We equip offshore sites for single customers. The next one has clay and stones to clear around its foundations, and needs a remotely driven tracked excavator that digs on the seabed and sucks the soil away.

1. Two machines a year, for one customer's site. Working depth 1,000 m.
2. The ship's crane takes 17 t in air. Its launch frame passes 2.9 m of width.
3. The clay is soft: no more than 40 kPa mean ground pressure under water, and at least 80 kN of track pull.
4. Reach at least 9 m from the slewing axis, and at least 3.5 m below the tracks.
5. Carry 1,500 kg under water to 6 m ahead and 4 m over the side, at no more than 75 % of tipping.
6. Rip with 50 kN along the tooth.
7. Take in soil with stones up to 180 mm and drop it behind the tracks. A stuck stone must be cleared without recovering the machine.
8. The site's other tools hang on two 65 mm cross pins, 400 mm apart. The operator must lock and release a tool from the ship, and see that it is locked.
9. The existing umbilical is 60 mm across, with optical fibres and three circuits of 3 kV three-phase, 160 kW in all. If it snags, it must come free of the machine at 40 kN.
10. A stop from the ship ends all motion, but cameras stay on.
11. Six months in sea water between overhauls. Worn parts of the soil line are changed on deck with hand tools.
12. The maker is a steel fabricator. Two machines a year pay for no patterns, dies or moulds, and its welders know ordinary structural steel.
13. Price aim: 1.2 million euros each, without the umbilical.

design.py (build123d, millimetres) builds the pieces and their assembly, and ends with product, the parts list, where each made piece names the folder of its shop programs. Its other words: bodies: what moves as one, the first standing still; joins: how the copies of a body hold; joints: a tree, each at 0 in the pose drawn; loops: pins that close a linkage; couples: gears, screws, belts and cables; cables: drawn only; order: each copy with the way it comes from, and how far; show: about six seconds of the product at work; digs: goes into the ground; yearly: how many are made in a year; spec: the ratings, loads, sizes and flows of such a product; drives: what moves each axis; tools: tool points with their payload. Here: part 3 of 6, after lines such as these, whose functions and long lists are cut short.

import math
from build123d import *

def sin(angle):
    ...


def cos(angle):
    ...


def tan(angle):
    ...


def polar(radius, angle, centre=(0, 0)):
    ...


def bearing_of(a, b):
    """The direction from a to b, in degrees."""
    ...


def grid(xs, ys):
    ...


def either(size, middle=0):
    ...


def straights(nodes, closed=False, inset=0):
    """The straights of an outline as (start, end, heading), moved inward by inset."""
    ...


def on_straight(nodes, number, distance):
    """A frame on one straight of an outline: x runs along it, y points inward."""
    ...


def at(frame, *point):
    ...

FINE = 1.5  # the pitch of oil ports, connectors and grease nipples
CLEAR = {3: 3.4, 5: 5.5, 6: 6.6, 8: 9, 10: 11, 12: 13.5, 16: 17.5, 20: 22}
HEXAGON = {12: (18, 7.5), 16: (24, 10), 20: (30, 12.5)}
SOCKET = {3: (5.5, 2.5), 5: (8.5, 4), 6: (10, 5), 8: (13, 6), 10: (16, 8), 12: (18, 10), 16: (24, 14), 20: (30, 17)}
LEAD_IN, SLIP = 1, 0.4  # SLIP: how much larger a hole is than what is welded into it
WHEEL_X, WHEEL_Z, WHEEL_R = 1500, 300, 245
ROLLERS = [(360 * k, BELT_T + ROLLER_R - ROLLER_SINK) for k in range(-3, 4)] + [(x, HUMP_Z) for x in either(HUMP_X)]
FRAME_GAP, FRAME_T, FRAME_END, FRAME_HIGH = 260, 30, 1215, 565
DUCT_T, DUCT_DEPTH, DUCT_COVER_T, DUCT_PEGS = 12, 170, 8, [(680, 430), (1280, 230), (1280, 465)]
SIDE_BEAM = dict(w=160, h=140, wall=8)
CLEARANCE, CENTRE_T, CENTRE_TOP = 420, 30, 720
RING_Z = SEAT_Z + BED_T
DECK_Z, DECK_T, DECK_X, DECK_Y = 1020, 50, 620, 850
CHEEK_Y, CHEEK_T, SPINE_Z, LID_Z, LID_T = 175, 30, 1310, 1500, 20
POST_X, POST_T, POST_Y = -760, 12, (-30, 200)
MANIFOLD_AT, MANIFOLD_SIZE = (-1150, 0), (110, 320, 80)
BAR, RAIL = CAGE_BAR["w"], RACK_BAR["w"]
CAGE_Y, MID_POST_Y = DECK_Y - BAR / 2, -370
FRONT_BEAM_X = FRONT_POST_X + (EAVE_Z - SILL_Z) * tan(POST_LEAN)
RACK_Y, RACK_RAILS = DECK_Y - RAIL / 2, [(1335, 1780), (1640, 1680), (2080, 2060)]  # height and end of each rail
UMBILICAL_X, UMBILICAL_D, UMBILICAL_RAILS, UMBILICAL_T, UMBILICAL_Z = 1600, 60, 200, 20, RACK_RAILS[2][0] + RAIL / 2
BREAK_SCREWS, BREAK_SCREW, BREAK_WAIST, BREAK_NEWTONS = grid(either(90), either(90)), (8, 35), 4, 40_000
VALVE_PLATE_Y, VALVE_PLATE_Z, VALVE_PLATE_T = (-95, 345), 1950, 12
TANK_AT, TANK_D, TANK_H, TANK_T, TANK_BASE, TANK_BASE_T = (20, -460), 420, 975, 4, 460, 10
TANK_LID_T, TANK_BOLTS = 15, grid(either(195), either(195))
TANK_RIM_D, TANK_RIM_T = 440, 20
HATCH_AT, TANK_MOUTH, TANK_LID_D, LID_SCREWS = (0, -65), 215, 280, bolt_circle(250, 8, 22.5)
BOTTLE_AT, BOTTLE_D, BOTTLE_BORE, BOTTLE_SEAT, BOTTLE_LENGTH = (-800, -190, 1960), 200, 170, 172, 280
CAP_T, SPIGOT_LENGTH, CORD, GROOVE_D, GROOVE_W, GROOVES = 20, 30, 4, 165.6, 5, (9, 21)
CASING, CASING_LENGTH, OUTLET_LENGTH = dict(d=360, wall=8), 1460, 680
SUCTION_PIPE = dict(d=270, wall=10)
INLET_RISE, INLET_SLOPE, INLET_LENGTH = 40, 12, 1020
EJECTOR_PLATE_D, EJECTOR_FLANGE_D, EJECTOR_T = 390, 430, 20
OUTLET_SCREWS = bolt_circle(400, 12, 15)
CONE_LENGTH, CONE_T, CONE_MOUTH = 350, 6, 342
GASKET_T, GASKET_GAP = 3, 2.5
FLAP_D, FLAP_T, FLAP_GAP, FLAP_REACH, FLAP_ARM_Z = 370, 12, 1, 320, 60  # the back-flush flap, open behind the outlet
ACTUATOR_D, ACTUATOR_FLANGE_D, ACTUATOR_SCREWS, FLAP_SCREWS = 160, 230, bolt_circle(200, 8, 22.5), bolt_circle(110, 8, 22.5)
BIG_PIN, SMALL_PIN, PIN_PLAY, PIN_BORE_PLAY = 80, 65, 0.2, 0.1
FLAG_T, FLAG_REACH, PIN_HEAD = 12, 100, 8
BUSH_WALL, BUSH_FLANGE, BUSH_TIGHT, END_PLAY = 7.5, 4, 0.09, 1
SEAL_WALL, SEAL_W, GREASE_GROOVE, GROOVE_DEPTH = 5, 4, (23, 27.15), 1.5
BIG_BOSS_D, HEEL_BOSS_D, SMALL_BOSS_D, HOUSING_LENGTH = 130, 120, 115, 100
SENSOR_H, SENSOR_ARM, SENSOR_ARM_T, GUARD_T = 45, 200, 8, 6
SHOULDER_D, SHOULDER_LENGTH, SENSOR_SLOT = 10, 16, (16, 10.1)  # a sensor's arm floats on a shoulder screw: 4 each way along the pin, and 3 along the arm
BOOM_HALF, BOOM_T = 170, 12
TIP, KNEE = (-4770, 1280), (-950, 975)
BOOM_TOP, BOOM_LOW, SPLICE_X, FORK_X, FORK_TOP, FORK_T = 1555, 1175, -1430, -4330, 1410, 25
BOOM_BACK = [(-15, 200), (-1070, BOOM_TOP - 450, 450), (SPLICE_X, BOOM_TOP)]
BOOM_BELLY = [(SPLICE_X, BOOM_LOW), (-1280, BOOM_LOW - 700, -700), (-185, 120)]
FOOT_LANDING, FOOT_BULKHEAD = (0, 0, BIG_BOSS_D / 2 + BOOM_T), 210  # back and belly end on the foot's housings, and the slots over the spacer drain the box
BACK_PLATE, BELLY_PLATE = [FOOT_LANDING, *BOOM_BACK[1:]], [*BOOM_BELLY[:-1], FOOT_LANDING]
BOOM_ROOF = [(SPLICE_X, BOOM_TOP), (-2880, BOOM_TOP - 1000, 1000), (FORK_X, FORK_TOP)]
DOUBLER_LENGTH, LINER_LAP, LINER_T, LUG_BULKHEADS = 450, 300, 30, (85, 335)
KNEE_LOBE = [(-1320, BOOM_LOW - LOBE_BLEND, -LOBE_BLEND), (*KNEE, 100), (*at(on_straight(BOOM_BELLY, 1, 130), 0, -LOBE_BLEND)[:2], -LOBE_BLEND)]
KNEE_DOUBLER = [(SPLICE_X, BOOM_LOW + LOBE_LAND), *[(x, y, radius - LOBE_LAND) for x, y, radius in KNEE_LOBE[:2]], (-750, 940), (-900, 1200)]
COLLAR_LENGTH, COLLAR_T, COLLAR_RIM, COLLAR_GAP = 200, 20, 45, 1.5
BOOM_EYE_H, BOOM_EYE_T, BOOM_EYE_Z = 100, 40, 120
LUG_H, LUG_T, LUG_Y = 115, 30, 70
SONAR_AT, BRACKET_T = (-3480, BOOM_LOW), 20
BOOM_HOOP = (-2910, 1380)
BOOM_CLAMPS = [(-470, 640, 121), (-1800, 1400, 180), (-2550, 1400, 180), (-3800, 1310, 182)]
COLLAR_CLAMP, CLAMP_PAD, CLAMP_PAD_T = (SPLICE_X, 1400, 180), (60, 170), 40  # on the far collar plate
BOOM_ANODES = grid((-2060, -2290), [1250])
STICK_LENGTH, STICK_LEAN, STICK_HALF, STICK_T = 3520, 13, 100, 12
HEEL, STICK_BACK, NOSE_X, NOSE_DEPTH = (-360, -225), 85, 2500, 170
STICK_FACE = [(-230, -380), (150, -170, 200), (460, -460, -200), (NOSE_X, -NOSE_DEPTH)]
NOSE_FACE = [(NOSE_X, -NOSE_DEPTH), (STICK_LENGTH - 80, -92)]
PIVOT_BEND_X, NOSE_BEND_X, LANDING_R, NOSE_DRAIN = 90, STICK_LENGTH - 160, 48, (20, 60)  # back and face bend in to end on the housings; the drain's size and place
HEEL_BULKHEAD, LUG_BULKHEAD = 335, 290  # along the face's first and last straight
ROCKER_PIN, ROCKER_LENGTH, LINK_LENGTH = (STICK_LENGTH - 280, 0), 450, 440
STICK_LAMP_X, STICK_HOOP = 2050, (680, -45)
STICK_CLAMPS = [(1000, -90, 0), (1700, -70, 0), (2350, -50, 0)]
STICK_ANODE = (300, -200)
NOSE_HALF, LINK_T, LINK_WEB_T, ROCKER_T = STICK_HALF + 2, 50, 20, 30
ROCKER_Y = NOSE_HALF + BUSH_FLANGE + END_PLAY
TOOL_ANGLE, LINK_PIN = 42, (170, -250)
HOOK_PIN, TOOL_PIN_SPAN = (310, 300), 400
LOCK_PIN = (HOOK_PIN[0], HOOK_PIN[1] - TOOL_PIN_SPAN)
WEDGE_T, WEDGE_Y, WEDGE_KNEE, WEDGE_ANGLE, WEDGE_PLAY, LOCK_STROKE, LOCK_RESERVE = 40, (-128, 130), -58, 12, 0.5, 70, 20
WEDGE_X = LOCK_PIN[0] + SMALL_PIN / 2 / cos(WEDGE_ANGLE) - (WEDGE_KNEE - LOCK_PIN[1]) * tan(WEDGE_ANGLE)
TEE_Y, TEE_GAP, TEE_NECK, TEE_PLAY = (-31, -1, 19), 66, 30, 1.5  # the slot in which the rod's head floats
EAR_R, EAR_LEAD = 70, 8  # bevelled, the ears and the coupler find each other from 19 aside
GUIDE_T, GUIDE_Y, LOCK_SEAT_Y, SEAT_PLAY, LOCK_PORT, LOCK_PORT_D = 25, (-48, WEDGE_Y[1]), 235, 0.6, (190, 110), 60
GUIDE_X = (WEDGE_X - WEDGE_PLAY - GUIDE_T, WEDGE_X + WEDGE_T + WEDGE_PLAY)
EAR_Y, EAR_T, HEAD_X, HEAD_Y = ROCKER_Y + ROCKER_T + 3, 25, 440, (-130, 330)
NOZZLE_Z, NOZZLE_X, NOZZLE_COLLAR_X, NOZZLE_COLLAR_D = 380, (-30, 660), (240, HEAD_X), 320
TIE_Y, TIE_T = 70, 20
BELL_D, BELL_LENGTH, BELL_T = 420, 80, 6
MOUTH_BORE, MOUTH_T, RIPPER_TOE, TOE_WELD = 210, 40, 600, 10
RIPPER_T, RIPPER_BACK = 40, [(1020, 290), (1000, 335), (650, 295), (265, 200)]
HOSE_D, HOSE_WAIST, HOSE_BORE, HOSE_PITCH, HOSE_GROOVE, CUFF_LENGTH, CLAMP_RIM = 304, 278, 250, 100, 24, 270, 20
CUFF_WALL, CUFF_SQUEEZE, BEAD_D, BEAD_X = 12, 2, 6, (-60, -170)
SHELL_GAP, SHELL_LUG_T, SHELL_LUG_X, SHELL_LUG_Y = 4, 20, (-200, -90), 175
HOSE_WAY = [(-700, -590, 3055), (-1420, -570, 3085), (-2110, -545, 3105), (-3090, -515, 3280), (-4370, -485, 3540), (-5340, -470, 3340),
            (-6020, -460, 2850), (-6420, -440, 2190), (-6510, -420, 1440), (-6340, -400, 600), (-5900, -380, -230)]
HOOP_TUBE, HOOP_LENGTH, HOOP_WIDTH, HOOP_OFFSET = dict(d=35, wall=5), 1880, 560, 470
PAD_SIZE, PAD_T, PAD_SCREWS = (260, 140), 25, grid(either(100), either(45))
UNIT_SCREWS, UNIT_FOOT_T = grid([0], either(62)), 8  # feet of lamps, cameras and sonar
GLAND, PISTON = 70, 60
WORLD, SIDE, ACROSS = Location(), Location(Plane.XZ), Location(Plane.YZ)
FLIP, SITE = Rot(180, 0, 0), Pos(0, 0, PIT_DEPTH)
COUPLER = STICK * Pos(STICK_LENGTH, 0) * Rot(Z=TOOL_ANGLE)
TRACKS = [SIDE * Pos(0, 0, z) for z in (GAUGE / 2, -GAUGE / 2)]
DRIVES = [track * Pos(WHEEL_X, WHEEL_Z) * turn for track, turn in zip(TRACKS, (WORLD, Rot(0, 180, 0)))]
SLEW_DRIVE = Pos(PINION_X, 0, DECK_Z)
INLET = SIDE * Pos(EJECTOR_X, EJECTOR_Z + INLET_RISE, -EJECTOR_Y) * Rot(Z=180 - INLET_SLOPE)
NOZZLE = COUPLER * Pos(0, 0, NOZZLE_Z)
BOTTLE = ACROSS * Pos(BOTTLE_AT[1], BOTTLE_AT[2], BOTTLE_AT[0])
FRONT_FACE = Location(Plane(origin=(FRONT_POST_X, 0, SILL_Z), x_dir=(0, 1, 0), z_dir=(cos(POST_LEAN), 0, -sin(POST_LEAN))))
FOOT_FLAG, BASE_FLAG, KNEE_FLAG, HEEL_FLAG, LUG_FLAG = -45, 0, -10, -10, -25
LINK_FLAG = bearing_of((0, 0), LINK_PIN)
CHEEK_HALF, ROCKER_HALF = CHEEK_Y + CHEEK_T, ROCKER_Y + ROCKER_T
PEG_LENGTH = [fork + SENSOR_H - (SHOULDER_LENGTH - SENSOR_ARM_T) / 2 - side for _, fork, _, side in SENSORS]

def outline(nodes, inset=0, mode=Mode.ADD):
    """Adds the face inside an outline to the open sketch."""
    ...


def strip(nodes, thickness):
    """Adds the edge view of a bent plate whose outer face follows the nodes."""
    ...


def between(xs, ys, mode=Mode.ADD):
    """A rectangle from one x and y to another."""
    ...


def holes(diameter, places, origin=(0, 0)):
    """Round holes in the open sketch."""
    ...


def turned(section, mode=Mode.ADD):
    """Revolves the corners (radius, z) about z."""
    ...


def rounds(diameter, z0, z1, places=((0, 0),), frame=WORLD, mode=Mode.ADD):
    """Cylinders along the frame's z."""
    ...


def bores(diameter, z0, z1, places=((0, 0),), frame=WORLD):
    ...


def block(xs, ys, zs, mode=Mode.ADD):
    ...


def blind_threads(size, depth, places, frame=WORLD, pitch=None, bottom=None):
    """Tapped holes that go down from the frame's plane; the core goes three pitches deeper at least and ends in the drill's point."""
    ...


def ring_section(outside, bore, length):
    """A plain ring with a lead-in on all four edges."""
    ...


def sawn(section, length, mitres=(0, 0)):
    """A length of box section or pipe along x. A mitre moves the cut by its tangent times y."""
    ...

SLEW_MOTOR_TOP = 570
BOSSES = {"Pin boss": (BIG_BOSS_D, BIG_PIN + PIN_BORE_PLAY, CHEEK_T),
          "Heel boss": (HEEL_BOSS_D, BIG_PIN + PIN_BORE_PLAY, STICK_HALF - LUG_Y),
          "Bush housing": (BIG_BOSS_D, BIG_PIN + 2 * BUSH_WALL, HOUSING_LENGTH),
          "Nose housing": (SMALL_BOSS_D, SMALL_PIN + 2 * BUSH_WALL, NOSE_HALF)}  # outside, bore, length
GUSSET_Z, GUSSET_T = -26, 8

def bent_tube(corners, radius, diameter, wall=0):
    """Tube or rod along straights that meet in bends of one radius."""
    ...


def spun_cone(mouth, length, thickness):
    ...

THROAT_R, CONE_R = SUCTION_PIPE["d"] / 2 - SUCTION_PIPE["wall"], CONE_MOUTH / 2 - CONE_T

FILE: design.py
CONE_SLOPE = (CONE_R - THROAT_R) / CONE_LENGTH


def make_venturi_cone():
    """One gathers soil and jet into the throat, flush with its bore; the other is the diffuser. The three are a liner that is changed when worn."""
    with BuildPart() as cone:
        turned([(THROAT_R, 0), (THROAT_R + CONE_T, 0), (CONE_R + CONE_T, CONE_LENGTH - CONE_T * CONE_SLOPE), (CONE_R, CONE_LENGTH)])
    return cone.part


THROAT_LENGTH = CASING_LENGTH + EJECTOR_T - 2 * CONE_LENGTH


def make_throat():
    with BuildPart() as throat:
        sawn(SUCTION_PIPE, THROAT_LENGTH)
    return throat.part


def outlet_flange(screw_hole, bore=CASING["d"] - 2 * CASING["wall"]):
    Circle(EJECTOR_FLANGE_D / 2)
    holes(bore, [(0, 0)])
    holes(screw_hole, OUTLET_SCREWS)


def make_casing_flange():
    with BuildPart() as flange:
        with BuildSketch():
            outlet_flange(12)
        extrude(amount=EJECTOR_T)
    return flange.part


def make_outlet_flange():
    """The liner is welded to it, and is drawn out of the casing with it."""
    with BuildPart() as flange:
        with BuildSketch():
            outlet_flange(CLEAR[12], 2 * CONE_R)
        extrude(amount=EJECTOR_T)
    return flange.part


def make_outlet_gasket():
    with BuildPart() as gasket:
        with BuildSketch():
            outlet_flange(CLEAR[12])
        extrude(amount=GASKET_T)
    return gasket.part


def make_outlet_pipe():
    with BuildPart() as pipe:
        sawn(CASING, OUTLET_LENGTH)
    return pipe.part


# Swung over the outlet, the flap turns the jet's water back through the hose and blows a stone out of the nozzle.
# The flow turns at 0.53 bar, which is 1580 N m; the actuator's 2500 shut it against 0.84 bar with the pump running, and at 3300, or 1.1 bar, it gives way, which spares the hose.
# x runs to the rear from its upright hinge, y to the far side.
def make_flap_bracket():
    with BuildPart() as bracket:
        with BuildSketch():
            pipe = CASING["d"] / 2 - FLAP_REACH
            outline([(-260, pipe), (-70, pipe), (0, 0, ACTUATOR_FLANGE_D / 2 + 7)])
            holes(ACTUATOR_D + 2, [(0, 0)])
            holes(12, ACTUATOR_SCREWS)
        extrude(amount=EJECTOR_T)
    return bracket.part


def make_flap_actuator():
    with BuildPart() as case:
        rounds(ACTUATOR_D, -220, FLAP_ARM_Z - 26)
        rounds(ACTUATOR_FLANGE_D, EJECTOR_T / 2, EJECTOR_T / 2 + 15)
        bores(95.1, -200, FLAP_ARM_Z)
        bores(120, -20, 0)
        bores(CLEAR[12], 0, FLAP_ARM_Z, ACTUATOR_SCREWS)
    return case.part


def make_flap_shaft():
    with BuildPart() as shaft:
        rounds(95, -199.8, FLAP_ARM_Z)
        rounds(119, -19.8, -0.2)
        rounds(145, FLAP_ARM_Z - 25, FLAP_ARM_Z)
        bores(16, FLAP_ARM_Z - 25, FLAP_ARM_Z, FLAP_SCREWS)
    return shaft.part


def make_flap_arm():
    with BuildPart() as arm:
        with BuildSketch():
            Circle(80)
            outline([(0, 0), (0, -FLAP_REACH - 130), (30, -FLAP_REACH - 130), (120, -90), (70, 20)])
            holes(CLEAR[16], FLAP_SCREWS)
        extrude(amount=EJECTOR_T)
    return arm.part


def make_flush_flap():
    with BuildPart() as flap:
        rounds(FLAP_D, 0, FLAP_T)
    return flap.part


HOSE_ENDS = [INLET * Pos(INLET_LENGTH, 0), NOZZLE * Pos(NOZZLE_X[0], 0) * Rot(Z=180)]  # x points into the hose


CUFF_D = SUCTION_PIPE["d"] + 2 * CUFF_WALL


def make_suction_hose():
    """Corrugated outside; its bore is flush with the pipes, over which its widened cuffs go."""
    ways = [Vector(at(end, 1, 0)) - end.position for end in HOSE_ENDS]
    line = Edge.make_spline([HOSE_ENDS[0].position + ways[0] * 20, *HOSE_WAY, HOSE_ENDS[1].position + ways[1] * 20], [ways[0], -ways[1]])
    count = round(line.length / HOSE_PITCH)
    knots = [line @ (k / count) for k in range(count + 1)]
    ribs = [(a + (b - a).normalized() * HOSE_GROOVE / 2, b - (b - a).normalized() * HOSE_GROOVE / 2) for a, b in zip(knots, knots[1:])]
    middles = [(a + b) / 2 for a, b in ribs]

    def rod(diameter, a, b, shorter=0):
        way = (b - a).normalized()
        return Solid.make_cylinder(diameter / 2, (b - a).length - 2 * shorter, Plane(a + way * shorter, z_dir=way))

    def skin(rib, waist, shorter):
        return [rod(rib, *ends, shorter) for ends in ribs] + [rod(waist, a, b, 15) for a, b in zip(middles, middles[1:])]

    with BuildPart() as hose:
        add(skin(HOSE_D, HOSE_WAIST, 0))
        for end in shifted(HOSE_ENDS, ACROSS):
            rounds(CUFF_D, CLAMP_RIM - CUFF_LENGTH, 55, frame=end)
        add(skin(HOSE_BORE + 6, HOSE_BORE, 8), mode=Mode.SUBTRACT)
        for end in shifted(HOSE_ENDS, ACROSS):
            bores(HOSE_BORE, 0, 55, frame=end)
            bores(SUCTION_PIPE["d"], -CUFF_LENGTH, 0, frame=end)
            for x in BEAD_X:
                bores(SUCTION_PIPE["d"] + 2 * (BEAD_D - CUFF_SQUEEZE), x - BEAD_D, x + BEAD_D, frame=end)
    return hose.part


BEAD_R = (SUCTION_PIPE["d"] + BEAD_D) / 2


def make_hose_bead():
    """A ring of wire, welded round the pipe; the clamp's ribs press the cuff in behind it."""
    with BuildPart() as bead:
        with BuildSketch(Plane.XZ):
            with Locations((BEAD_R, 0)):
                Circle(BEAD_D / 2)
        revolve(axis=Axis.Z)
    return bead.part


def make_hose_clamp():
    """One of two shells. Drawn tight, they squeeze the cuff by a sixth, and by a third under their ribs; x runs from the pipe's end into the hose."""
    with BuildPart() as shell:
        bore, lug = CUFF_D - 2 * CUFF_SQUEEZE, SHELL_GAP / 2 + SHELL_LUG_T
        rounds(bore + 20, -CUFF_LENGTH, 0, frame=ACROSS)
        rounds(HOSE_D + 30, -25, 0, frame=ACROSS)
        for x in SHELL_LUG_X:
            block(either(25, x), either(SHELL_LUG_Y + 16), (0, lug))
        bores(bore, CLAMP_RIM - CUFF_LENGTH, 0, frame=ACROSS)
        for x in BEAD_X:
            rib = Pos(x - 35, 0) * ACROSS
            rounds(bore, 0, 15, frame=rib)
            bores(bore - 2 * CUFF_SQUEEZE, 0, 15, frame=rib)
        bores(SUCTION_PIPE["d"], -CUFF_LENGTH, 0, frame=ACROSS)
        bores(CLEAR[12], 0, lug, grid(SHELL_LUG_X, [SHELL_LUG_Y]))
        bores(12, 0, lug, grid(SHELL_LUG_X, [-SHELL_LUG_Y]))
        split(bisect_by=Plane.XY.offset(SHELL_GAP / 2))
    return shell.part


# ---------------------------------------------------------------- Boom
BOOM_INSIDE, STICK_INSIDE = 2 * (BOOM_HALF - BOOM_T), 2 * (STICK_HALF - STICK_T)


def make_boom_lower_side():
    with BuildPart() as side:
        with BuildSketch():
            outline([(0, 0, 90), *BOOM_BACK, BOOM_BELLY[0], *KNEE_LOBE, BOOM_BELLY[-1]])
            holes(BIG_BOSS_D + SLIP, [(0, 0), KNEE])
            holes(12, [polar(FLAG_REACH, KNEE_FLAG, KNEE)])
            holes(10, BOOM_CLAMPS[:1])
        extrude(amount=BOOM_T)
    return side.part


def make_knee_doubler():
    """Lines the side's lobe round the cylinder's boss, up to the belly"""
    *centre, radius = BOOM_BELLY[1]
    with BuildPart() as plate:
        with BuildSketch():
            outline(KNEE_DOUBLER)
            with Locations(tuple(centre)):
                Circle(-radius, mode=Mode.INTERSECT)
            holes(BIG_BOSS_D + SLIP, [KNEE])
            holes(CLEAR[12], [polar(FLAG_REACH, KNEE_FLAG, KNEE)])
        extrude(amount=BOOM_T)
    return plate.part


def make_boom_upper_side():
    with BuildPart() as side:
        with BuildSketch():
            outline([(SPLICE_X, BOOM_LOW), *BOOM_ROOF, (FORK_X, BOOM_LOW)])
            holes(12, PAD_SCREWS, BOOM_HOOP)
            holes(12, BOOM_ANODES)
            holes(10, BOOM_CLAMPS[1:])
        extrude(amount=BOOM_T)
    return side.part


def make_boom_fork():
    with BuildPart() as fork:
        with BuildSketch():
            outline([(FORK_X - TIP[0], BOOM_LOW - TIP[1]), (FORK_X - TIP[0], FORK_TOP - TIP[1]), (0, 0, 90)])
            holes(BIG_BOSS_D + SLIP, [(0, 0)])
            holes(12, [(FLAG_REACH, 0)])
        extrude(amount=FORK_T)
    return fork.part


def make_boom_back():
    with BuildPart() as plate:
        with BuildSketch():
            strip(BACK_PLATE, BOOM_T)
        extrude(amount=BOOM_INSIDE)
    return plate.part


def make_boom_belly():
    with BuildPart() as plate:
        with BuildSketch():
            strip(BELLY_PLATE, BOOM_T)
        extrude(amount=BOOM_INSIDE)
    return plate.part


ROOF_PLATE = [*BOOM_ROOF[:2], at(on_straight(BOOM_ROOF, 1, 1340), 0, 0)[:2]]  # ends short of the forks


def make_boom_roof():
    with BuildPart() as plate:
        with BuildSketch():
            strip(ROOF_PLATE, BOOM_T)
        extrude(amount=BOOM_INSIDE)
    return plate.part


def make_boom_floor():
    with BuildPart() as plate:
        with BuildSketch():
            between((FORK_X, SPLICE_X), (0, BOOM_INSIDE))
            holes(30, grid((-4200, -1700), [BOOM_INSIDE / 2]))  # drains
        extrude(amount=BOOM_T)
    return plate.part


def bulkhead(width, height):
    """With a hole that lets the sea through."""
    between((0, height), either(width / 2))
    holes(60, [(height / 2, 0)])


def up_to(frame, nodes, number, thickness):
    """A bulkhead's frame on one plate's inner face, and its height to the plate on that straight of the nodes."""
    other = (on_straight(nodes, number, 0) * Pos(0, thickness)).inverse() * frame
    slope = at(other, 0, 0)[1] - at(other, 0, 1)[1]
    return frame, min(at(other, x, 0)[1] for x in (0, thickness)) / slope


BOOM_FLOOR = [(FORK_X, BOOM_LOW), (SPLICE_X, BOOM_LOW)]
BEND = bearing_of(BOOM_BELLY[1], BOOM_BACK[1])  # square to both rolled plates
BEND_FOOT, BEND_HEAD = polar(BOOM_T - BOOM_BELLY[1][2], BEND, BOOM_BELLY[1]), polar(BOOM_BACK[1][2] - BOOM_T, BEND, BOOM_BACK[1])
BOOM_BULKHEADS = {"Foot bulkhead": up_to(on_straight(BACK_PLATE, 0, FOOT_BULKHEAD) * Pos(0, BOOM_T), BELLY_PLATE, 1, BOOM_T),
                  "Knee bulkhead": (Pos(*BEND_FOOT) * Rot(Z=BEND - 90) * Pos(-BOOM_T / 2, 0), math.dist(BEND_FOOT, BEND_HEAD) - 0.05),
                  "Splice bulkhead": up_to(Pos(SPLICE_X - BOOM_T / 2, BOOM_LOW + BOOM_T), BOOM_ROOF, 0, BOOM_T),
                  "Rear lug bulkhead": up_to(on_straight(BOOM_ROOF, 1, LUG_BULKHEADS[0]) * Pos(0, BOOM_T), BOOM_FLOOR, 0, BOOM_T),
                  "Front lug bulkhead": up_to(on_straight(BOOM_ROOF, 1, LUG_BULKHEADS[1]) * Pos(0, BOOM_T), BOOM_FLOOR, 0, BOOM_T),
                  "Tip bulkhead": up_to(Pos(FORK_X + 20, BOOM_LOW + BOOM_T), BOOM_ROOF, 1, BOOM_T)}


def box_end(length):
    """The corners of the room in the last length of the boom's box."""
    low, ends = BOOM_LOW + BOOM_T, (FORK_X, FORK_X + length)
    roof, _, heading = straights(BOOM_ROOF, inset=BOOM_T)[1]
    return [(x, low) for x in ends] + [(x, roof[1] + (x - roof[0]) * tan(heading)) for x in reversed(ends)]


def make_fork_doubler():
    """Lines the side, so that the fork's whole thickness is welded on."""
    with BuildPart() as plate:
        with BuildSketch():
            outline(box_end(DOUBLER_LENGTH))
        extrude(amount=BOOM_T)
    return plate.part


LINER_Z = BOOM_HALF - FORK_T - LINER_T


def make_fork_liner():
    """Runs in one piece from inside the box to the stick's housing and is welded to the fork all round; slewing the tooth against the soil gives 180 MPa at the root."""
    with BuildPart() as plate:
        with BuildSketch():
            outline(box_end(LINER_LAP) + [(TIP[0] + 85, TIP[1] + y) for y in (75, -75)])
        extrude(amount=LINER_T)
    return plate.part


def make_knee_bulkhead():
    """Keeps the rolled plates from flattening."""
    with BuildPart() as plate:
        with BuildSketch():
            bulkhead(BOOM_INSIDE, BOOM_BULKHEADS["Knee bulkhead"][1])
        extrude(amount=BOOM_T)
    return plate.part


def make_rear_lug_bulkhead():
    """With the front one, it leads the lugs' load into the sides."""
    with BuildPart() as plate:
        with BuildSketch():
            bulkhead(BOOM_INSIDE, BOOM_BULKHEADS["Rear lug bulkhead"][1])
        extrude(amount=BOOM_T)
    return plate.part


def make_front_lug_bulkhead():
    with BuildPart() as plate:
        with BuildSketch():
            bulkhead(BOOM_INSIDE, BOOM_BULKHEADS["Front lug bulkhead"][1])
        extrude(amount=BOOM_T)
    return plate.part


def make_foot_bulkhead():
    with BuildPart() as plate:
        with BuildSketch():
            bulkhead(BOOM_INSIDE, BOOM_BULKHEADS["Foot bulkhead"][1])
        extrude(amount=BOOM_T)
    return plate.part


def make_splice_bulkhead():
    """Backs the butt welds between the boom's two halves."""
    with BuildPart() as plate:
        with BuildSketch():
            bulkhead(BOOM_INSIDE, BOOM_BULKHEADS["Splice bulkhead"][1])
        extrude(amount=BOOM_T)
    return plate.part


def make_tip_bulkhead():
    with BuildPart() as plate:
        with BuildSketch():
            bulkhead(2 * LINER_Z, BOOM_BULKHEADS["Tip bulkhead"][1])
        extrude(amount=BOOM_T)
    return plate.part


def make_bush_housing():
    with BuildPart() as housing:
        turned(ring_section(*BOSSES["Bush housing"]))
    return housing.part


SPACER_TUBE, PIVOT_HALF = dict(d=120, wall=10), BOOM_HALF - CHEEK_T - END_PLAY - BUSH_FLANGE
SPACERS = {"Foot spacer": 2 * (BOOM_HALF - HOUSING_LENGTH), "Pivot spacer": 2 * (PIVOT_HALF - HOUSING_LENGTH)}


def make_foot_spacer():
    """Joins the two housings, and holds their grease."""
    with BuildPart() as spacer:
        sawn(SPACER_TUBE, SPACERS["Foot spacer"])
    return spacer.part


def make_collar_rib():
    """Half of a frame round the splice, put on from the side; x across the boom, y up from its middle."""
    half = (BOOM_TOP - BOOM_LOW) / 2
    with BuildPart() as rib:
        with BuildSketch():
            RectangleRounded(2 * (BOOM_HALF + COLLAR_RIM), 2 * (half + COLLAR_RIM), 30)
            Rectangle(2 * BOOM_HALF, 2 * (half + COLLAR_GAP), mode=Mode.SUBTRACT)
            between((COLLAR_GAP, 2 * BOOM_HALF), either(2 * half), Mode.INTERSECT)
        extrude(amount=COLLAR_T)
    return rib.part


def make_boom_eye():
    """Takes the front leg of the lifting bridle in its own plane, between the collar's ribs and over the splice bulkhead."""
    with BuildPart() as eye:
        with BuildSketch():
            half = COLLAR_LENGTH / 2
            outline([(-half, 0), (half, 0), (half, COLLAR_RIM), (0, BOOM_EYE_H, 85), (-half, COLLAR_RIM)])
            holes(80, [(0, BOOM_EYE_H)])
        extrude(amount=BOOM_EYE_T)
    return eye.part


def make_collar_plate():
    with BuildPart() as plate:
        with BuildSketch():
            Rectangle(COLLAR_LENGTH, BOOM_TOP - BOOM_LOW - 30)
        extrude(amount=COLLAR_T)
    return plate.part


def make_clamp_pad():
    """Raises a line clamp, which holds the arm's hoses off the edges of the collar's ribs."""
    with BuildPart() as pad:
        with BuildSketch():
            RectangleRounded(*CLAMP_PAD, 10)
            holes(10, [(0, 0)])
        extrude(amount=CLAMP_PAD_T)
    return pad.part


def make_ram_lug():
    with BuildPart() as lug:
        with BuildSketch():
            outline([(-110, 0), (205, 0), (205, 20), (0, LUG_H, 68), (-110, 20)])
            holes(BIG_PIN + PIN_BORE_PLAY, [(0, LUG_H)])
            holes(12, [polar(FLAG_REACH, LUG_FLAG, (0, LUG_H))])
        extrude(amount=LUG_T)
    return lug.part


# Lamp and camera on the near side of the sonar's bracket, the sonar on the far side, each looking along its x
BOOM_LAMP, BOOM_CAMERA = Pos(-55, -105) * Rot(Z=215), Pos(70, -200) * Rot(Z=215)
STICK_LAMP = Pos(110, 90)


def unit_holes(place):
    holes(8, [at(place, *screw) for screw in UNIT_SCREWS])


def make_sonar_bracket():
    with BuildPart() as bracket:
        with BuildSketch():
            outline([(110, 0), (-110, 0), (0, -160, 145)])
            unit_holes(BOOM_LAMP)
            unit_holes(BOOM_CAMERA)
        extrude(amount=BRACKET_T)
    return bracket.part


SONAR_GUARD, SONAR_GUARD_Z, GUARD_ROD, GUARD_BEND = [(-320, 0, 0), (-320, -330, 0), (260, -330, 0), (260, 0, 0)], 130, 16, 40


def make_sonar_guard():
    with BuildPart() as guard:
        bent_tube(SONAR_GUARD, GUARD_BEND, GUARD_ROD)
    return guard.part


def unit_foot(length):
    block(either(length / 2), either(76), (0, UNIT_FOOT_T))
    bores(CLEAR[8], 0, UNIT_FOOT_T, UNIT_SCREWS)


def make_lamp():
    with BuildPart() as lamp:
        unit_foot(40)
        rounds(84, -60, 50, [(0, 46)], ACROSS)
        rounds(92, 50, 80, [(0, 46.5)], ACROSS)
        bores(76, 74, 80, [(0, 46.5)], ACROSS)
    return lamp.part


def make_camera():
    with BuildPart() as camera:
        unit_foot(40)
        rounds(72, -75, 85, [(0, 40)], ACROSS)
        bores(54, 75, 85, [(0, 40)], ACROSS)
    return camera.part


def make_sonar():
    with BuildPart() as sonar:
        block((30, 140), either(90), (5, 150))
        fillet(sonar.edges().filter_by(Axis.X), 20)
        block((-70, 30), either(45), (5, 120))
        unit_foot(40)
    return sonar.part


# ---------------------------------------------------------------- Stick
def make_stick_side():
    with BuildPart() as side:
        with BuildSketch():
            outline([(NOSE_X, STICK_BACK), (0, 0, STICK_BACK), (*HEEL, 80), *STICK_FACE])
            holes(BIG_BOSS_D + SLIP, [(0, 0)])
            holes(HEEL_BOSS_D + SLIP, [HEEL])
            holes(12, [polar(FLAG_REACH, HEEL_FLAG, HEEL), STICK_ANODE])
            holes(12, PAD_SCREWS, STICK_HOOP)
            holes(10, STICK_CLAMPS)
        extrude(amount=STICK_T)
    return side.part


def make_nose_side():
    with BuildPart() as side:
        with BuildSketch():
            outline([*NOSE_FACE, (STICK_LENGTH, 0, STICK_BACK), (NOSE_X, STICK_BACK)])
            holes(SMALL_BOSS_D + SLIP, [ROCKER_PIN, (STICK_LENGTH, 0)])
        extrude(amount=STICK_T)
    return side.part


def make_stick_face():
    with BuildPart() as plate:
        with BuildSketch():
            strip(STICK_FACE, STICK_T)
        extrude(amount=STICK_INSIDE)
    return plate.part


PIVOT_LANDING, NOSE_LANDING = (0, 0, BIG_BOSS_D / 2 + STICK_T), (STICK_LENGTH, 0, SMALL_BOSS_D / 2 + STICK_T)
NOSE_SLOPE = bearing_of(*NOSE_FACE)
STICK_BACK_PLATE = [(NOSE_X, STICK_BACK), (PIVOT_BEND_X, STICK_BACK - LANDING_R, LANDING_R), PIVOT_LANDING]
NOSE_BACK_PLATE = [NOSE_LANDING, (NOSE_BEND_X, STICK_BACK - LANDING_R, LANDING_R), (NOSE_X, STICK_BACK)]
NOSE_FACE_PLATE = [polar(STICK_T * sin(NOSE_SLOPE - straights(STICK_FACE)[-1][2]), NOSE_SLOPE, NOSE_FACE[0]),
                   (*at(on_straight(NOSE_FACE, 0, NOSE_BEND_X - NOSE_X), 0, LANDING_R)[:2], LANDING_R), NOSE_LANDING]


def make_stick_back():
    with BuildPart() as plate:
        with BuildSketch():
            strip(STICK_BACK_PLATE, STICK_T)
        extrude(amount=STICK_INSIDE)
    return plate.part


def make_nose_back():
    """With the hole that floods and drains the nose."""
    diameter, along = NOSE_DRAIN
    with BuildPart() as plate:
        with BuildSketch():
            strip(NOSE_BACK_PLATE, STICK_T)
        extrude(amount=STICK_INSIDE)
        bores(diameter, 0, STICK_T, [(along, -STICK_INSIDE / 2)], on_straight(NOSE_BACK_PLATE, 0, 0) * Rot(-90, 0, 0))
    return plate.part


def make_nose_face():
    with BuildPart() as plate:
        with BuildSketch():
            strip(NOSE_FACE_PLATE, STICK_T)
        extrude(amount=STICK_INSIDE)
    return plate.part


KINK, STICK_FLOOR = STICK_FACE[2], [(NOSE_X, STICK_BACK), (0, STICK_BACK)]
KINK_HEADING = sum(heading for _, _, heading in straights(STICK_FACE)[1:]) / 2
STICK_BULKHEADS = {"Heel bulkhead": up_to(on_straight(STICK_FACE, 0, HEEL_BULKHEAD) * Pos(0, STICK_T), STICK_FLOOR, 0, STICK_T),
                   "Kink bulkhead": up_to(Pos(*KINK[:2]) * Rot(Z=KINK_HEADING) * Pos(-STICK_T / 2, STICK_T - KINK[2]), STICK_FLOOR, 0, STICK_T),
                   "Lug bulkhead": up_to(on_straight(STICK_FACE, 2, LUG_BULKHEAD) * Pos(0, STICK_T), STICK_FLOOR, 0, STICK_T)}


def make_heel_bulkhead():
    with BuildPart() as plate:
        with BuildSketch():
            bulkhead(STICK_INSIDE, STICK_BULKHEADS["Heel bulkhead"][1])
        extrude(amount=STICK_T)
    return plate.part


def make_kink_bulkhead():
    """Backs the middle of the face's bend, and leads its cross force into the sides"""
    with BuildPart() as plate:
        with BuildSketch():
            bulkhead(STICK_INSIDE, STICK_BULKHEADS["Kink bulkhead"][1])
        extrude(amount=STICK_T)
    return plate.part


def make_lug_bulkhead():
    """Stands under the far end of the tool cylinder's lugs."""
    with BuildPart() as plate:
        with BuildSketch():
            bulkhead(STICK_INSIDE, STICK_BULKHEADS["Lug bulkhead"][1])
        extrude(amount=STICK_T)
    return plate.part


def make_pivot_spacer():
    with BuildPart() as spacer:
        sawn(SPACER_TUBE, SPACERS["Pivot spacer"])
    return spacer.part


def make_heel_boss():
    with BuildPart() as boss:
        turned(ring_section(*BOSSES["Heel boss"]))
    return boss.part


def make_nose_housing():
    with BuildPart() as housing:
        turned(ring_section(*BOSSES["Nose housing"]))
    return housing.part


LAMP_BRACKET_X, LAMP_BRACKET_H, HOOD_T = (-80, 160), 185, 8


def make_lamp_bracket():
    """x down the stick, y out from its back."""
    with BuildPart() as bracket:
        with BuildSketch():
            between(LAMP_BRACKET_X, (0, LAMP_BRACKET_H))
            unit_holes(STICK_LAMP)
        extrude(amount=BRACKET_T)
    return bracket.part


def make_lamp_hood():
    """Keeps falling stones off the lamp and the camera."""
    with BuildPart() as hood:
        with BuildSketch():
            between((0, LAMP_BRACKET_H + 15), either(STICK_INSIDE / 2))
        extrude(amount=HOOD_T)
    return hood.part

# ---------------------------------------------------------------- Linkage, coupler and tool
def make_rocker():
    with BuildPart() as rocker:
        with BuildSketch():
            between((0, ROCKER_LENGTH), either(40))
            with Locations((0, 0), (ROCKER_LENGTH, 0)):
                Circle(60)
            holes(SMALL_PIN + PIN_BORE_PLAY, [(0, 0), (ROCKER_LENGTH, 0)])
            holes(12, grid((FLAG_REACH, ROCKER_LENGTH - FLAG_REACH), [0]))
        extrude(amount=ROCKER_T)
    return rocker.part


def make_link_bar():
    with BuildPart() as bar:
        with BuildSketch():
            between((0, LINK_LENGTH), either(40))
            with Locations((0, 0), (LINK_LENGTH, 0)):
                Circle(65)
            between((-65, LINK_LENGTH + 65), either(62), Mode.INTERSECT)
            holes(SMALL_PIN + 2 * BUSH_WALL, [(0, 0), (LINK_LENGTH, 0)])
        extrude(amount=LINK_T)
    return bar.part


LINK_TUBE, LINK_GAP = dict(d=110, wall=10), 2 * (NOSE_HALF - LINK_T)


def make_link_spacer():
    """Closes the link's coupler end round the pin, and holds the grease."""
    with BuildPart() as spacer:
        sawn(LINK_TUBE, LINK_GAP)
    return spacer.part


def make_link_web():
    with BuildPart() as web:
        with BuildSketch():
            between((110, LINK_LENGTH - 80), either(NOSE_HALF - LINK_T))
        extrude(amount=LINK_WEB_T)
    return web.part


COUPLER_BACK, HOOK_TOP, JAW_X = round(GUIDE_X[1] + GUIDE_T + 12), HOOK_PIN[1] + 45, LOCK_PIN[0] + SMALL_PIN / 2


def coupler_seats(stock=0):
    """The hook, and the notch that the second pin swings into."""
    radius, mouth = (SMALL_PIN + SEAT_PLAY) / 2 - stock, COUPLER_BACK + 3
    return [[(HOOK_PIN[0] - radius, HOOK_TOP + 15), (*HOOK_PIN, radius), (HOOK_PIN[0] + radius, HOOK_TOP + 15)],
            [(mouth, LOCK_PIN[1] + radius + 18), (*LOCK_PIN, radius), (mouth, LOCK_PIN[1] - radius)]]


def bevel_both_faces(x, inward, depth, thickness):
    """Takes depth off both corners of a plate's edge at x, at 45 degrees; inward is the way along x on which the plate lies."""
    for z, up in ((depth, 1), (thickness - depth, -1)):
        split(bisect_by=Plane(origin=(x, 0, z), z_dir=(inward, 0, up)))


def make_coupler_plate(stock=0):
    """A hook for the tool's first pin, and a notch for its second, which the wedge closes; both are milled."""
    with BuildPart() as plate:
        with BuildSketch():
            outline([(0, 0, 80), (*LINK_PIN, 75), (JAW_X, LOCK_PIN[1] - 75), (JAW_X, LOCK_PIN[1]), (COUPLER_BACK, LOCK_PIN[1]), (COUPLER_BACK, HOOK_TOP), (225, HOOK_TOP), (100, 230, -100)])
            for seat in coupler_seats(stock):
                outline(seat, mode=Mode.SUBTRACT)
            holes(SMALL_PIN + PIN_BORE_PLAY, [(0, 0), LINK_PIN])
            holes(LOCK_PORT_D, [LOCK_PORT])
            holes(12, [polar(FLAG_REACH, LINK_FLAG), polar(FLAG_REACH, LINK_FLAG + 180, LINK_PIN)])
        extrude(amount=ROCKER_T)
        if not stock:
            bevel_both_faces(COUPLER_BACK, -1, EAR_LEAD, ROCKER_T)
    return plate.part


def make_wedge_guide():
    """Backs the wedge, and is set by a gauge for welding; the cylinder lies in its notch. Two nipples grease it, and the rails through the wedge's holes."""
    with BuildPart() as guide:
        with BuildSketch():
            between(GUIDE_Y, either(ROCKER_Y))
            with Locations((GUIDE_Y[1], 0)):
                SlotOverall(140, 48, mode=Mode.SUBTRACT)
            holes(16, GUIDE_NIPPLES)
        extrude(amount=GUIDE_T)
    return guide.part


RAIL_Y = TEE_GAP / 2 + 2


def make_wedge_rail():
    """Two hold the wedge's tails down; the cylinder goes in between them."""
    with BuildPart() as rail:
        with BuildSketch():
            between(GUIDE_Y, (0, ROCKER_Y - RAIL_Y))
        extrude(amount=GUIDE_T)
    return rail.part


LOCK_X, LOCK_SCREWS, LOCK_SEAT_T = WEDGE_X + WEDGE_T / 2, grid([0], either(50)), 20
LOCK = COUPLER * Pos(LOCK_X, 0) * Rot(90, 0, 0) * Pos(0, 0, -LOCK_SEAT_Y)  # z points along the wedge's stroke


def make_lock_seat():
    with BuildPart() as seat:
        with BuildSketch():
            between((-95, 25), either(ROCKER_Y))
            holes(CLEAR[12], LOCK_SCREWS)
        extrude(amount=LOCK_SEAT_T)
    return seat.part


WEDGE_W = 2 * ROCKER_Y - 2
WEDGE_HOLE, WEDGE_HOLES = 9, grid((40, 105), either(70))  # by which it is screwed down for milling
GUIDE_NIPPLES = WEDGE_HOLES[:2]


def make_wedge(tapered=True):
    """x runs from its nose to the two tails that pass the cylinder; the taper is on its underside."""
    with BuildPart() as wedge:
        with BuildSketch():
            between(WEDGE_Y, either(WEDGE_W / 2))
            for xs, width in ((TEE_Y[:2], TEE_GAP), (TEE_Y[1:], TEE_NECK), ((TEE_Y[2], WEDGE_Y[1]), TEE_GAP)):
                between(xs, either(width / 2), Mode.SUBTRACT)
            holes(WEDGE_HOLE, WEDGE_HOLES)
        extrude(amount=WEDGE_T)
        if tapered:
            split(bisect_by=Plane(origin=(WEDGE_KNEE, 0, 0), z_dir=(sin(WEDGE_ANGLE), 0, cos(WEDGE_ANGLE))))
    return wedge.part


LOCK_BARREL = LOCK_STROKE + LOCK_RESERVE + 55


def make_lock_barrel():
    with BuildPart() as barrel:
        rounds(56, 0, LOCK_BARREL)
        block(either(22), either(65), (0, 20))
        bores(40, 15, LOCK_BARREL - 20)
        bores(25.1, 15, LOCK_BARREL)
        bores(12, 0, 20, LOCK_SCREWS)
    return barrel.part


def make_lock_rod():
    """Its T-head only pushes and pulls: the wedge can shift and cock round it."""
    face = LOCK_SEAT_Y - TEE_Y[0] - TEE_PLAY / 2
    with BuildPart() as rod:
        rounds(39.9, 16 + LOCK_STROKE, LOCK_BARREL - LOCK_RESERVE - 21)
        rounds(25, 16 + LOCK_STROKE, face)
        block(either(13), either(TEE_GAP / 2 - 3), (LOCK_SEAT_Y - TEE_Y[1] + TEE_PLAY / 2, face))
    return rod.part


def make_tool_ear(bevelled=True):
    with BuildPart() as ear:
        with BuildSketch():
            outline([(HEAD_X, HEAD_Y[0]), (HEAD_X, HEAD_Y[1]), (*HOOK_PIN, EAR_R), (*LOCK_PIN, EAR_R)])
            holes(SMALL_PIN + SLIP, [HOOK_PIN, LOCK_PIN])
            holes(12, [polar(FLAG_REACH, 90, LOCK_PIN)])
        extrude(amount=EAR_T)
        if bevelled:
            bevel_both_faces(HOOK_PIN[0] - EAR_R, 1, EAR_LEAD, EAR_T)
    return ear.part


TOOL_HALF = EAR_Y + EAR_T


def make_tool_pin():
    with BuildPart() as pin:
        rounds(SMALL_PIN, 0, 2 * TOOL_HALF)
    return pin.part


LOCK_PIN_LENGTH = 2 * TOOL_HALF + FLAG_T + PIN_HEAD


def make_lock_pin():
    """The tool's second pin, on which the wedge bears: plated like the pivots' pins, and held by a flag so that it can be changed."""
    with BuildPart() as pin:
        plain_pin(SMALL_PIN, LOCK_PIN_LENGTH)
    return pin.part


def make_tool_head():
    with BuildPart() as head:
        with BuildSketch():
            between(HEAD_Y, either(TOOL_HALF))
        extrude(amount=EAR_T)
    return head.part


def make_nozzle_pipe():
    with BuildPart() as pipe:
        sawn(SUCTION_PIPE, NOZZLE_X[1] - NOZZLE_X[0])
    return pipe.part


def make_nozzle_collar():
    """A ring round the nozzle, with a tail to the tool's bracket."""
    with BuildPart() as collar:
        with BuildSketch():
            outline([(x, TOOL_HALF - NOZZLE_Z) for x in either(TIE_Y + TIE_T + 15)] + [(0, 0, NOZZLE_COLLAR_D / 2)])
            holes(SUCTION_PIPE["d"] + SLIP, [(0, 0)])
        extrude(amount=EAR_T)
    return collar.part


def make_collar_tie():
    """Two close the collars to a box, which leads the ripper's moment into the bracket."""
    with BuildPart() as tie:
        with BuildSketch():
            ends = (NOZZLE_COLLAR_X[0] + EAR_T, NOZZLE_COLLAR_X[1])
            heights = (TOOL_HALF, NOZZLE_Z - math.sqrt((SUCTION_PIPE["d"] / 2)**2 - TIE_Y**2))
            between(ends, heights)
            holes(22, [(sum(ends) / 2, sum(heights) / 2)])
        extrude(amount=TIE_T)
    return tie.part


def make_bell_mouth():
    with BuildPart() as bell:
        spun_cone(BELL_D, BELL_LENGTH, BELL_T)
    return bell.part


MOUTH_D = SUCTION_PIPE["d"] - 2 * SUCTION_PIPE["wall"] - SLIP


def make_mouth_ring(stock=0):
    """The narrowest place of the line: a stone that passes it passes hose and ejector. A second one backs the pipe under the ripper's toe."""
    with BuildPart() as ring:
        with BuildSketch():
            Circle(MOUTH_D / 2 + stock)
            holes(MOUTH_BORE, [(0, 0)])
        extrude(amount=MOUTH_T)
    return ring.part


def make_ripper_shank():
    with BuildPart() as shank:
        with BuildSketch():
            pipe = SUCTION_PIPE["d"] / 2
            outline([(RIPPER_BACK[-1][0], pipe), (RIPPER_TOE, pipe), (700, 228), *RIPPER_BACK])
            between((HEAD_X - 1.5, HEAD_X + EAR_T + 1.5), (0, NOZZLE_COLLAR_D / 2), Mode.SUBTRACT)
        extrude(amount=RIPPER_T)
    return shank.part


RIPPER_POINT = (1170, 345)


def make_ripper_tooth():
    """Point and shin guard in one, cut to a wedge."""
    with BuildPart() as tooth:
        with BuildSketch():
            outline([*RIPPER_BACK[::-1], (RIPPER_POINT[0], RIPPER_POINT[1] - 6), RIPPER_POINT, (1020, 380), (640, 335), (255, 240)])
        extrude(amount=RIPPER_T)
    return tooth.part


# ---------------------------------------------------------------- Pins, bushes and what the links carry
PINS = {"Cheek pin": (BIG_PIN, CHEEK_HALF), "Boom pin": (BIG_PIN, BOOM_HALF), "Ram pin": (BIG_PIN, STICK_HALF), "Link pin": (SMALL_PIN, ROCKER_HALF), "Rod pin": (SMALL_PIN, ROCKER_HALF)}
PIN_CHAMFER = 0.5
GREASE_D, GREASE_REACH = 6, 165
GREASE_WAYS = {"Cheek pin": [140], "Boom pin": [140], "Link pin": [80, 157, 232]}  # from the head
GREASE_WAYS["Rod pin"] = GREASE_WAYS["Link pin"][::2]


def pin_length(name):
    return 2 * PINS[name][1] + FLAG_T + PIN_HEAD


def plain_pin(diameter, length):
    radius, c = (diameter - PIN_PLAY) / 2, PIN_CHAMFER
    turned([(0, 0), (radius - c, 0), (radius, c), (radius, length), (0, length)])


def pivot_pin(name):
    """Greased through its head; the thread in its far end takes a sensor, or the puller."""
    radius, length = (PINS[name][0] - PIN_PLAY) / 2, pin_length(name)
    plain_pin(PINS[name][0], length)
    depth = min(GREASE_WAYS[name][-1] + GREASE_D, GREASE_REACH)
    through = depth < GREASE_WAYS[name][-1]  # then it is drilled from both ends
    blind_threads(16, 26, [(0, 0)], FLIP, bottom=length - depth if through else None)
    blind_threads(16, 12, [(0, 0)], Pos(0, 0, length), FINE, depth)
    bores(GREASE_D, 0, radius, [(0, length - depth) for depth in GREASE_WAYS[name]], ACROSS)


def make_grease_nipple():
    """DIN 3404, M16 x 1.5."""
    with BuildPart() as nipple:
        with BuildSketch():
            RegularPolygon(11, 6, major_radius=False)
        extrude(amount=8)
        turned([(0, -8), (8, -8), (8, 0), (6, 0), (6, 11), (11, 11), (11, 13.5), (0, 13.5)])
    return nipple.part


def make_cheek_pin():
    with BuildPart() as pin:
        pivot_pin("Cheek pin")
    return pin.part


def make_boom_pin():
    with BuildPart() as pin:
        pivot_pin("Boom pin")
    return pin.part


def make_ram_pin():
    """Solid, for the cylinder's eye has the nipple: the stick cylinder's 465 kN bend it with 140 to 205 MPa. The thread in its head takes the puller."""
    with BuildPart() as pin:
        length = pin_length("Ram pin")
        plain_pin(PINS["Ram pin"][0], length)
        blind_threads(16, 26, [(0, 0)], Pos(0, 0, length))
    return pin.part


def make_link_pin():
    with BuildPart() as pin:
        pivot_pin("Link pin")
    return pin.part


def make_rod_pin():
    """Joins the tool cylinder's rod to link and rockers. Its middle, which bends most, has no cross hole, for the rod's eye has its own nipple.

    The flag is welded on square to the two holes for the link's bushes, which keeps them in the neutral plane of the rockers' pull.
    """
    with BuildPart() as pin:
        pivot_pin("Rod pin")
    return pin.part


def flag(pin):
    outline([(0, 0, pin / 2 + 16), (FLAG_REACH, 0, 21)])
    holes(pin + 0.2, [(0, 0)])
    holes(CLEAR[12], [(FLAG_REACH, 0)])


def make_big_flag():
    with BuildPart() as plate:
        with BuildSketch():
            flag(BIG_PIN)
        extrude(amount=FLAG_T)
    return plate.part


def make_small_flag():
    with BuildPart() as plate:
        with BuildSketch():
            flag(SMALL_PIN)
        extrude(amount=FLAG_T)
    return plate.part


def make_pin_cap():
    """Ties the far rocker to the end of the rod's pin."""
    with BuildPart() as plate:
        with BuildSketch():
            outline([(0, 0, SMALL_PIN / 2 + 16), (FLAG_REACH, 0, 21)])
            holes(CLEAR[16], [(0, 0)])
            holes(CLEAR[12], [(FLAG_REACH, 0)])
        extrude(amount=FLAG_T)
    return plate.part


BUSHES = {"Big bush": (BIG_PIN, 80), "Small bush": (SMALL_PIN, LINK_T - 2), "Nose bush": (SMALL_PIN, NOSE_HALF - 6)}


def bush_section(pin, length):
    """Its flange takes the thrust and holds the seal; its bore closes by the interference when it is pressed in."""
    bore, seat, flange, c = (pin + PIN_BORE_PLAY + BUSH_TIGHT) / 2, pin / 2 + BUSH_WALL + BUSH_TIGHT / 2, pin / 2 + 20, LEAD_IN
    recess, floor = pin / 2 + SEAL_WALL, SEAL_W - BUSH_FLANGE
    return [(recess + c / 2, -BUSH_FLANGE), (flange, -BUSH_FLANGE), (flange, 0), (seat, 0), (seat, length - c), (seat - c, length), (bore + c, length), (bore, length - c),
            (bore, floor), (recess, floor), (recess, c / 2 - BUSH_FLANGE)]


def pivot_bush(name):
    section = bush_section(*BUSHES[name])
    turned(section)
    bores(2 * (section[7][0] + GROOVE_DEPTH), *GREASE_GROOVE)


def make_big_bush():
    with BuildPart() as bush:
        pivot_bush("Big bush")
    return bush.part


def make_small_bush():
    with BuildPart() as bush:
        pivot_bush("Small bush")
    return bush.part


def make_nose_bush():
    with BuildPart() as bush:
        pivot_bush("Nose bush")
    return bush.part


def make_pin_seal(pin):
    """Its lip points outward: it keeps sand out, and lets grease and the sea's pressure by."""
    with BuildPart() as seal:
        lip, back = (pin - PIN_PLAY) / 2 - 0.3, pin / 2 + SEAL_WALL + 0.2
        turned([(lip + 1.5, 0), (back, 0), (back, SEAL_W), (back - 1.5, SEAL_W), (back - 1.5, 1.5), (lip + 2.5, 1.5), (lip + 1.3, SEAL_W), (lip, SEAL_W - 0.5)])
    return seal.part


def ram_eye(ram, end):
    """End 0 is the barrel's, end 1 the rod's; a nipple leans outward and away from the cylinder."""
    pin, width = ram["pins"][end], ram["eyes"][end]
    rounds(2 * pin - 10, -width / 2, width / 2)
    if end < ram["nipples"]:
        nipple = Rot(Z=(-135, -45)[end]) * ACROSS
        rounds(16, 0, pin + 8, frame=nipple)
        bores(GREASE_D, 0, pin, frame=nipple)


def ram_ports(ram):
    """Where both ports lie along the barrel."""
    return (ram["end"] - GLAND - PISTON - ram["stroke"] + 30, ram["end"] - GLAND - 30)


def make_barrel(ram):
    """With its counterbalance valve and transfer tube on the far side; the boom's valve carries a pressure transducer for each side of the piston."""
    with BuildPart() as barrel:
        floor = ram["end"] - GLAND - PISTON - ram["stroke"]
        ram_eye(ram, 0)
        block((0, ram["start"] + 5), either(ram["pins"][0] * 0.7), either(min(ram["eyes"][0], ram["barrel"]) / 2 - 15))
        rounds(ram["barrel"], ram["start"], ram["end"], frame=ACROSS)
        for x in ram_ports(ram):
            block(either(28, x + 30), either(24), (-ram["barrel"] / 2 - 35, 0))
        rounds(20, ram_ports(ram)[0] + 30, ram_ports(ram)[1] + 30, [(0, -ram["barrel"] / 2 - 20)], ACROSS)
        if ram.get("transducers"):
            rounds(22, 0, 80, [(ram_ports(ram)[1] + x, ram["barrel"] / 2 + 20) for x in either(14, 30)], Rot(-90, 0, 0))
        bores(ram["bore"], floor, ram["end"] - GLAND, frame=ACROSS)
        bores(ram["rod"] + 0.1, floor, ram["end"], frame=ACROSS)
        if floor > 400:
            bores(ram["bore"], 120, floor - 40, frame=ACROSS)
        bores(ram["pins"][0] + PIN_BORE_PLAY, -CHEEK_Y, CHEEK_Y)
    return barrel.part


def make_rod(ram):
    """With its piston; the origin is the middle of its eye."""
    with BuildPart() as rod:
        back = ram["end"] - GLAND - PISTON - ram["stroke"] - ram["closed"]
        ram_eye(ram, 1)
        rounds(ram["rod"], back, 0, frame=ACROSS)
        rounds(ram["bore"] - 0.1, back, back + PISTON, frame=ACROSS)
        bores(ram["pins"][1] + PIN_BORE_PLAY, -CHEEK_Y, CHEEK_Y)
    return rod.part


def make_sensor_body():
    with BuildPart() as sensor:
        rounds(60, 0, SENSOR_H - 1)
        rounds(16, -20, 0)
        bores(20.1, 15, SENSOR_H)
        bores(30, 15, 25)
    return sensor.part


def make_sensor_arm():
    """Its slot takes only the turn from the peg, and none of the joint's play."""
    with BuildPart() as arm:
        with BuildSketch(Plane.XY.offset(SENSOR_H)):
            outline([(0, 0, 22), (SENSOR_ARM, 0, 15)])
            with Locations((SENSOR_ARM, 0)):
                SlotOverall(*SENSOR_SLOT, mode=Mode.SUBTRACT)
        extrude(amount=SENSOR_ARM_T)
        rounds(20, 15.1, SENSOR_H)
        rounds(29, 15.1, 24.9)
    return arm.part


PEG_D = 25


def peg(length, thread=8, depth=16):
    rounds(PEG_D, 0, length)
    blind_threads(thread, depth, [(0, 0)], Pos(0, 0, length))


def make_boom_peg():
    with BuildPart() as part:
        peg(PEG_LENGTH[0])
    return part.part


def make_nose_peg():
    with BuildPart() as part:
        peg(PEG_LENGTH[1])
    return part.part


def make_heel_peg():
    with BuildPart() as part:
        peg(PEG_LENGTH[2])
    return part.part


GUARD_H, GUARD_W, GUARD_R = SENSOR_H + SENSOR_ARM_T + 10, 70, 10
GUARD = [(-35, GUARD_H), (42, GUARD_H - GUARD_R, -GUARD_R), (68, GUARD_R + GUARD_T, GUARD_R + GUARD_T), (FLAG_REACH + 25, 0)]


def make_sensor_guard():
    with BuildPart() as guard:
        with BuildSketch():
            strip(GUARD, GUARD_T)
        extrude(amount=GUARD_W / 2, both=True)
        bores(CLEAR[12], 0, GUARD_T, [(FLAG_REACH, 0)], Rot(-90, 0, 0))
    return guard.part


HOOP_RADIUS, HOOP_STRAIGHT, HOOP_GAP = (HOOP_WIDTH - HOOP_TUBE["d"]) / 2, HOOP_LENGTH - HOOP_WIDTH, 1


def make_hoop():
    """Its two ends meet on the pad, at the origin."""
    with BuildPart() as hoop:
        near, far, top = HOOP_OFFSET - HOOP_STRAIGHT / 2, HOOP_OFFSET + HOOP_STRAIGHT / 2, 2 * HOOP_RADIUS
        with BuildLine() as path:
            Line((HOOP_GAP, 0), (far, 0))
            TangentArc((far, 0), (far, top), tangent=(1, 0))
            Line((far, top), (near, top))
            TangentArc((near, top), (near, 0), tangent=(-1, 0))
            Line((near, 0), (0, 0))
        with BuildSketch(Plane.YZ.offset(HOOP_GAP)):
            Circle(HOOP_TUBE["d"] / 2)
            holes(HOOP_TUBE["d"] - 2 * HOOP_TUBE["wall"], [(0, 0)])
        sweep(path=path.wire())
    return hoop.part


def make_hoop_pad():
    with BuildPart() as pad:
        with BuildSketch():
            RectangleRounded(*PAD_SIZE, 15)
            holes(CLEAR[12], PAD_SCREWS)
        extrude(amount=PAD_T)
    return pad.part


CLAMP_WAYS, CLAMP_H = [(y, z) for z in (22, 56) for y in (-61, -27, 27, 61)], 78


def make_line_clamp():
    """Twin-tier block for eight hoses and cables; x runs along them."""
    with BuildPart() as clamp:
        block(either(20), either(82), (0, CLAMP_H))
        bores(27, -20, 20, CLAMP_WAYS, ACROSS)
        bores(CLEAR[10], 0, CLAMP_H)
        bores(18, 20, CLAMP_H)
    return clamp.part


def make_hex_bolt(size, length):
    flats, height = HEXAGON[size]
    with BuildPart() as bolt:
        with BuildSketch():
            RegularPolygon(flats / 2, 6, major_radius=False)
        extrude(amount=height)
        rounds(size, -length, 0)
    return bolt.part


def make_cap_screw(size, length):
    head, key = SOCKET[size]
    with BuildPart() as screw:
        rounds(head, 0, size)
        rounds(size, -length, 0)
        with BuildSketch(Plane.XY.offset(size)):
            RegularPolygon(key / 2, 6, major_radius=False)
        extrude(amount=-0.55 * size, mode=Mode.SUBTRACT)
    return screw.part


def make_break_screw():
    with BuildPart() as screw:
        add(make_cap_screw(*BREAK_SCREW))
        turned([(BREAK_WAIST / 2, -7), (BREAK_WAIST / 2, -11), (BREAK_SCREW[0], -17), (BREAK_SCREW[0], -1)], Mode.SUBTRACT)
    return screw.part


def make_peg_screw():
    """ISO 7379."""
    with BuildPart() as screw:
        rounds(16, SHOULDER_LENGTH, SHOULDER_LENGTH + 7)
        rounds(SHOULDER_D - 0.03, 0, SHOULDER_LENGTH)
        rounds(8, -13, 0)
        with BuildSketch(Plane.XY.offset(SHOULDER_LENGTH + 7)):
            RegularPolygon(2.5, 6, major_radius=False)
        extrude(amount=-4, mode=Mode.SUBTRACT)
    return screw.part


# ---------------------------------------------------------------- Where the copies lie; of a pair, the near one comes first
def pair(frame, inside, thickness):
    """Two plates or rings, one on each side of the frame's plane."""
    return [frame * Pos(0, 0, z) for z in (inside, -inside - thickness)]


def facing(frame, half):
    """Two frames on the sides of a link, whose z points outward."""
    return [frame * Pos(0, 0, half), frame * Pos(0, 0, -half) * FLIP]


def spread(frames, points, z=0, turn=WORLD):
    return [frame * Pos(x, y, z) * turn for frame in frames for x, y in points]


def shifted(frames, by):
    return [frame * by for frame in frames]


FLAT, ENDWISE, UPRIGHT = Rot(-90, 0, 0), Rot(0, -90, 0), Rot(Z=90)  # z along y; x along z; x along y
ON_DECK, IN_PANEL = Pos(0, 0, DECK_Z), FRONT_FACE * Pos(0, 0, GUSSET_Z)
IDLERS, ROLLER_PLACES = spread(TRACKS, [(-WHEEL_X, WHEEL_Z)]), spread(TRACKS, ROLLERS)
BEAMS = [facing(track * Pos(0, WHEEL_Z), FRAME_GAP / 2 + FRAME_T + SIDE_BEAM["h"] / 2)[side] for side, track in enumerate(TRACKS)]
SLEW_OUTPUT, UNION, RING = SLEW_DRIVE * Rot(Z=180), Pos(0, 0, CENTRE_TOP), Pos(0, 0, RING_Z)
DUCT_FACE = FRAME_GAP / 2 + FRAME_T + DUCT_DEPTH
PISTON_GROUPS = shifted(DRIVES, Pos(0, 0, -250)) + [SLEW_DRIVE * Pos(0, 0, SLEW_MOTOR_TOP) * FLIP]
SWASH_PLATES = shifted(PISTON_GROUPS, Pos(0, 0, 205))
CAGE_SIDES, RACK_SIDES = pair(SIDE, CAGE_Y, 0), pair(SIDE, RACK_Y, 0)
UMBILICAL = Pos(UMBILICAL_X, 0, UMBILICAL_Z)
ON_UMBILICAL_PLATE = UMBILICAL * Pos(0, 0, UMBILICAL_T)
CROSS_RAILS = [(end - RAIL / 2, z) for z, end in RACK_RAILS[::2]] + grid(either(UMBILICAL_RAILS, UMBILICAL_X), [RACK_RAILS[2][0]])
VALVE_WALL, LAMP_POST = ACROSS * Pos(0, 0, FRONT_BEAM_X - VALVE_PLATE_T / 2), ACROSS * Pos(0, 0, POST_X)
MANIFOLD, TANK, SQUEEZED = Pos(*MANIFOLD_AT, LID_Z), ON_DECK * Pos(*TANK_AT), Pos(0, 0, (GASKET_GAP - GASKET_T) / 2)
UNDER_RIM = TANK * Pos(0, 0, TANK_BASE_T + TANK_H)
ON_RIM = UNDER_RIM * Pos(0, 0, TANK_RIM_T)
ON_LID = ON_RIM * Pos(*HATCH_AT, GASKET_GAP + TANK_LID_T)
CAPS = [BOTTLE, BOTTLE * Pos(0, 0, BOTTLE_LENGTH) * Rot(0, 180, 0)]
CHASSIS = CAPS[1] * Pos(0, 0, SPIGOT_LENGTH) * ENDWISE
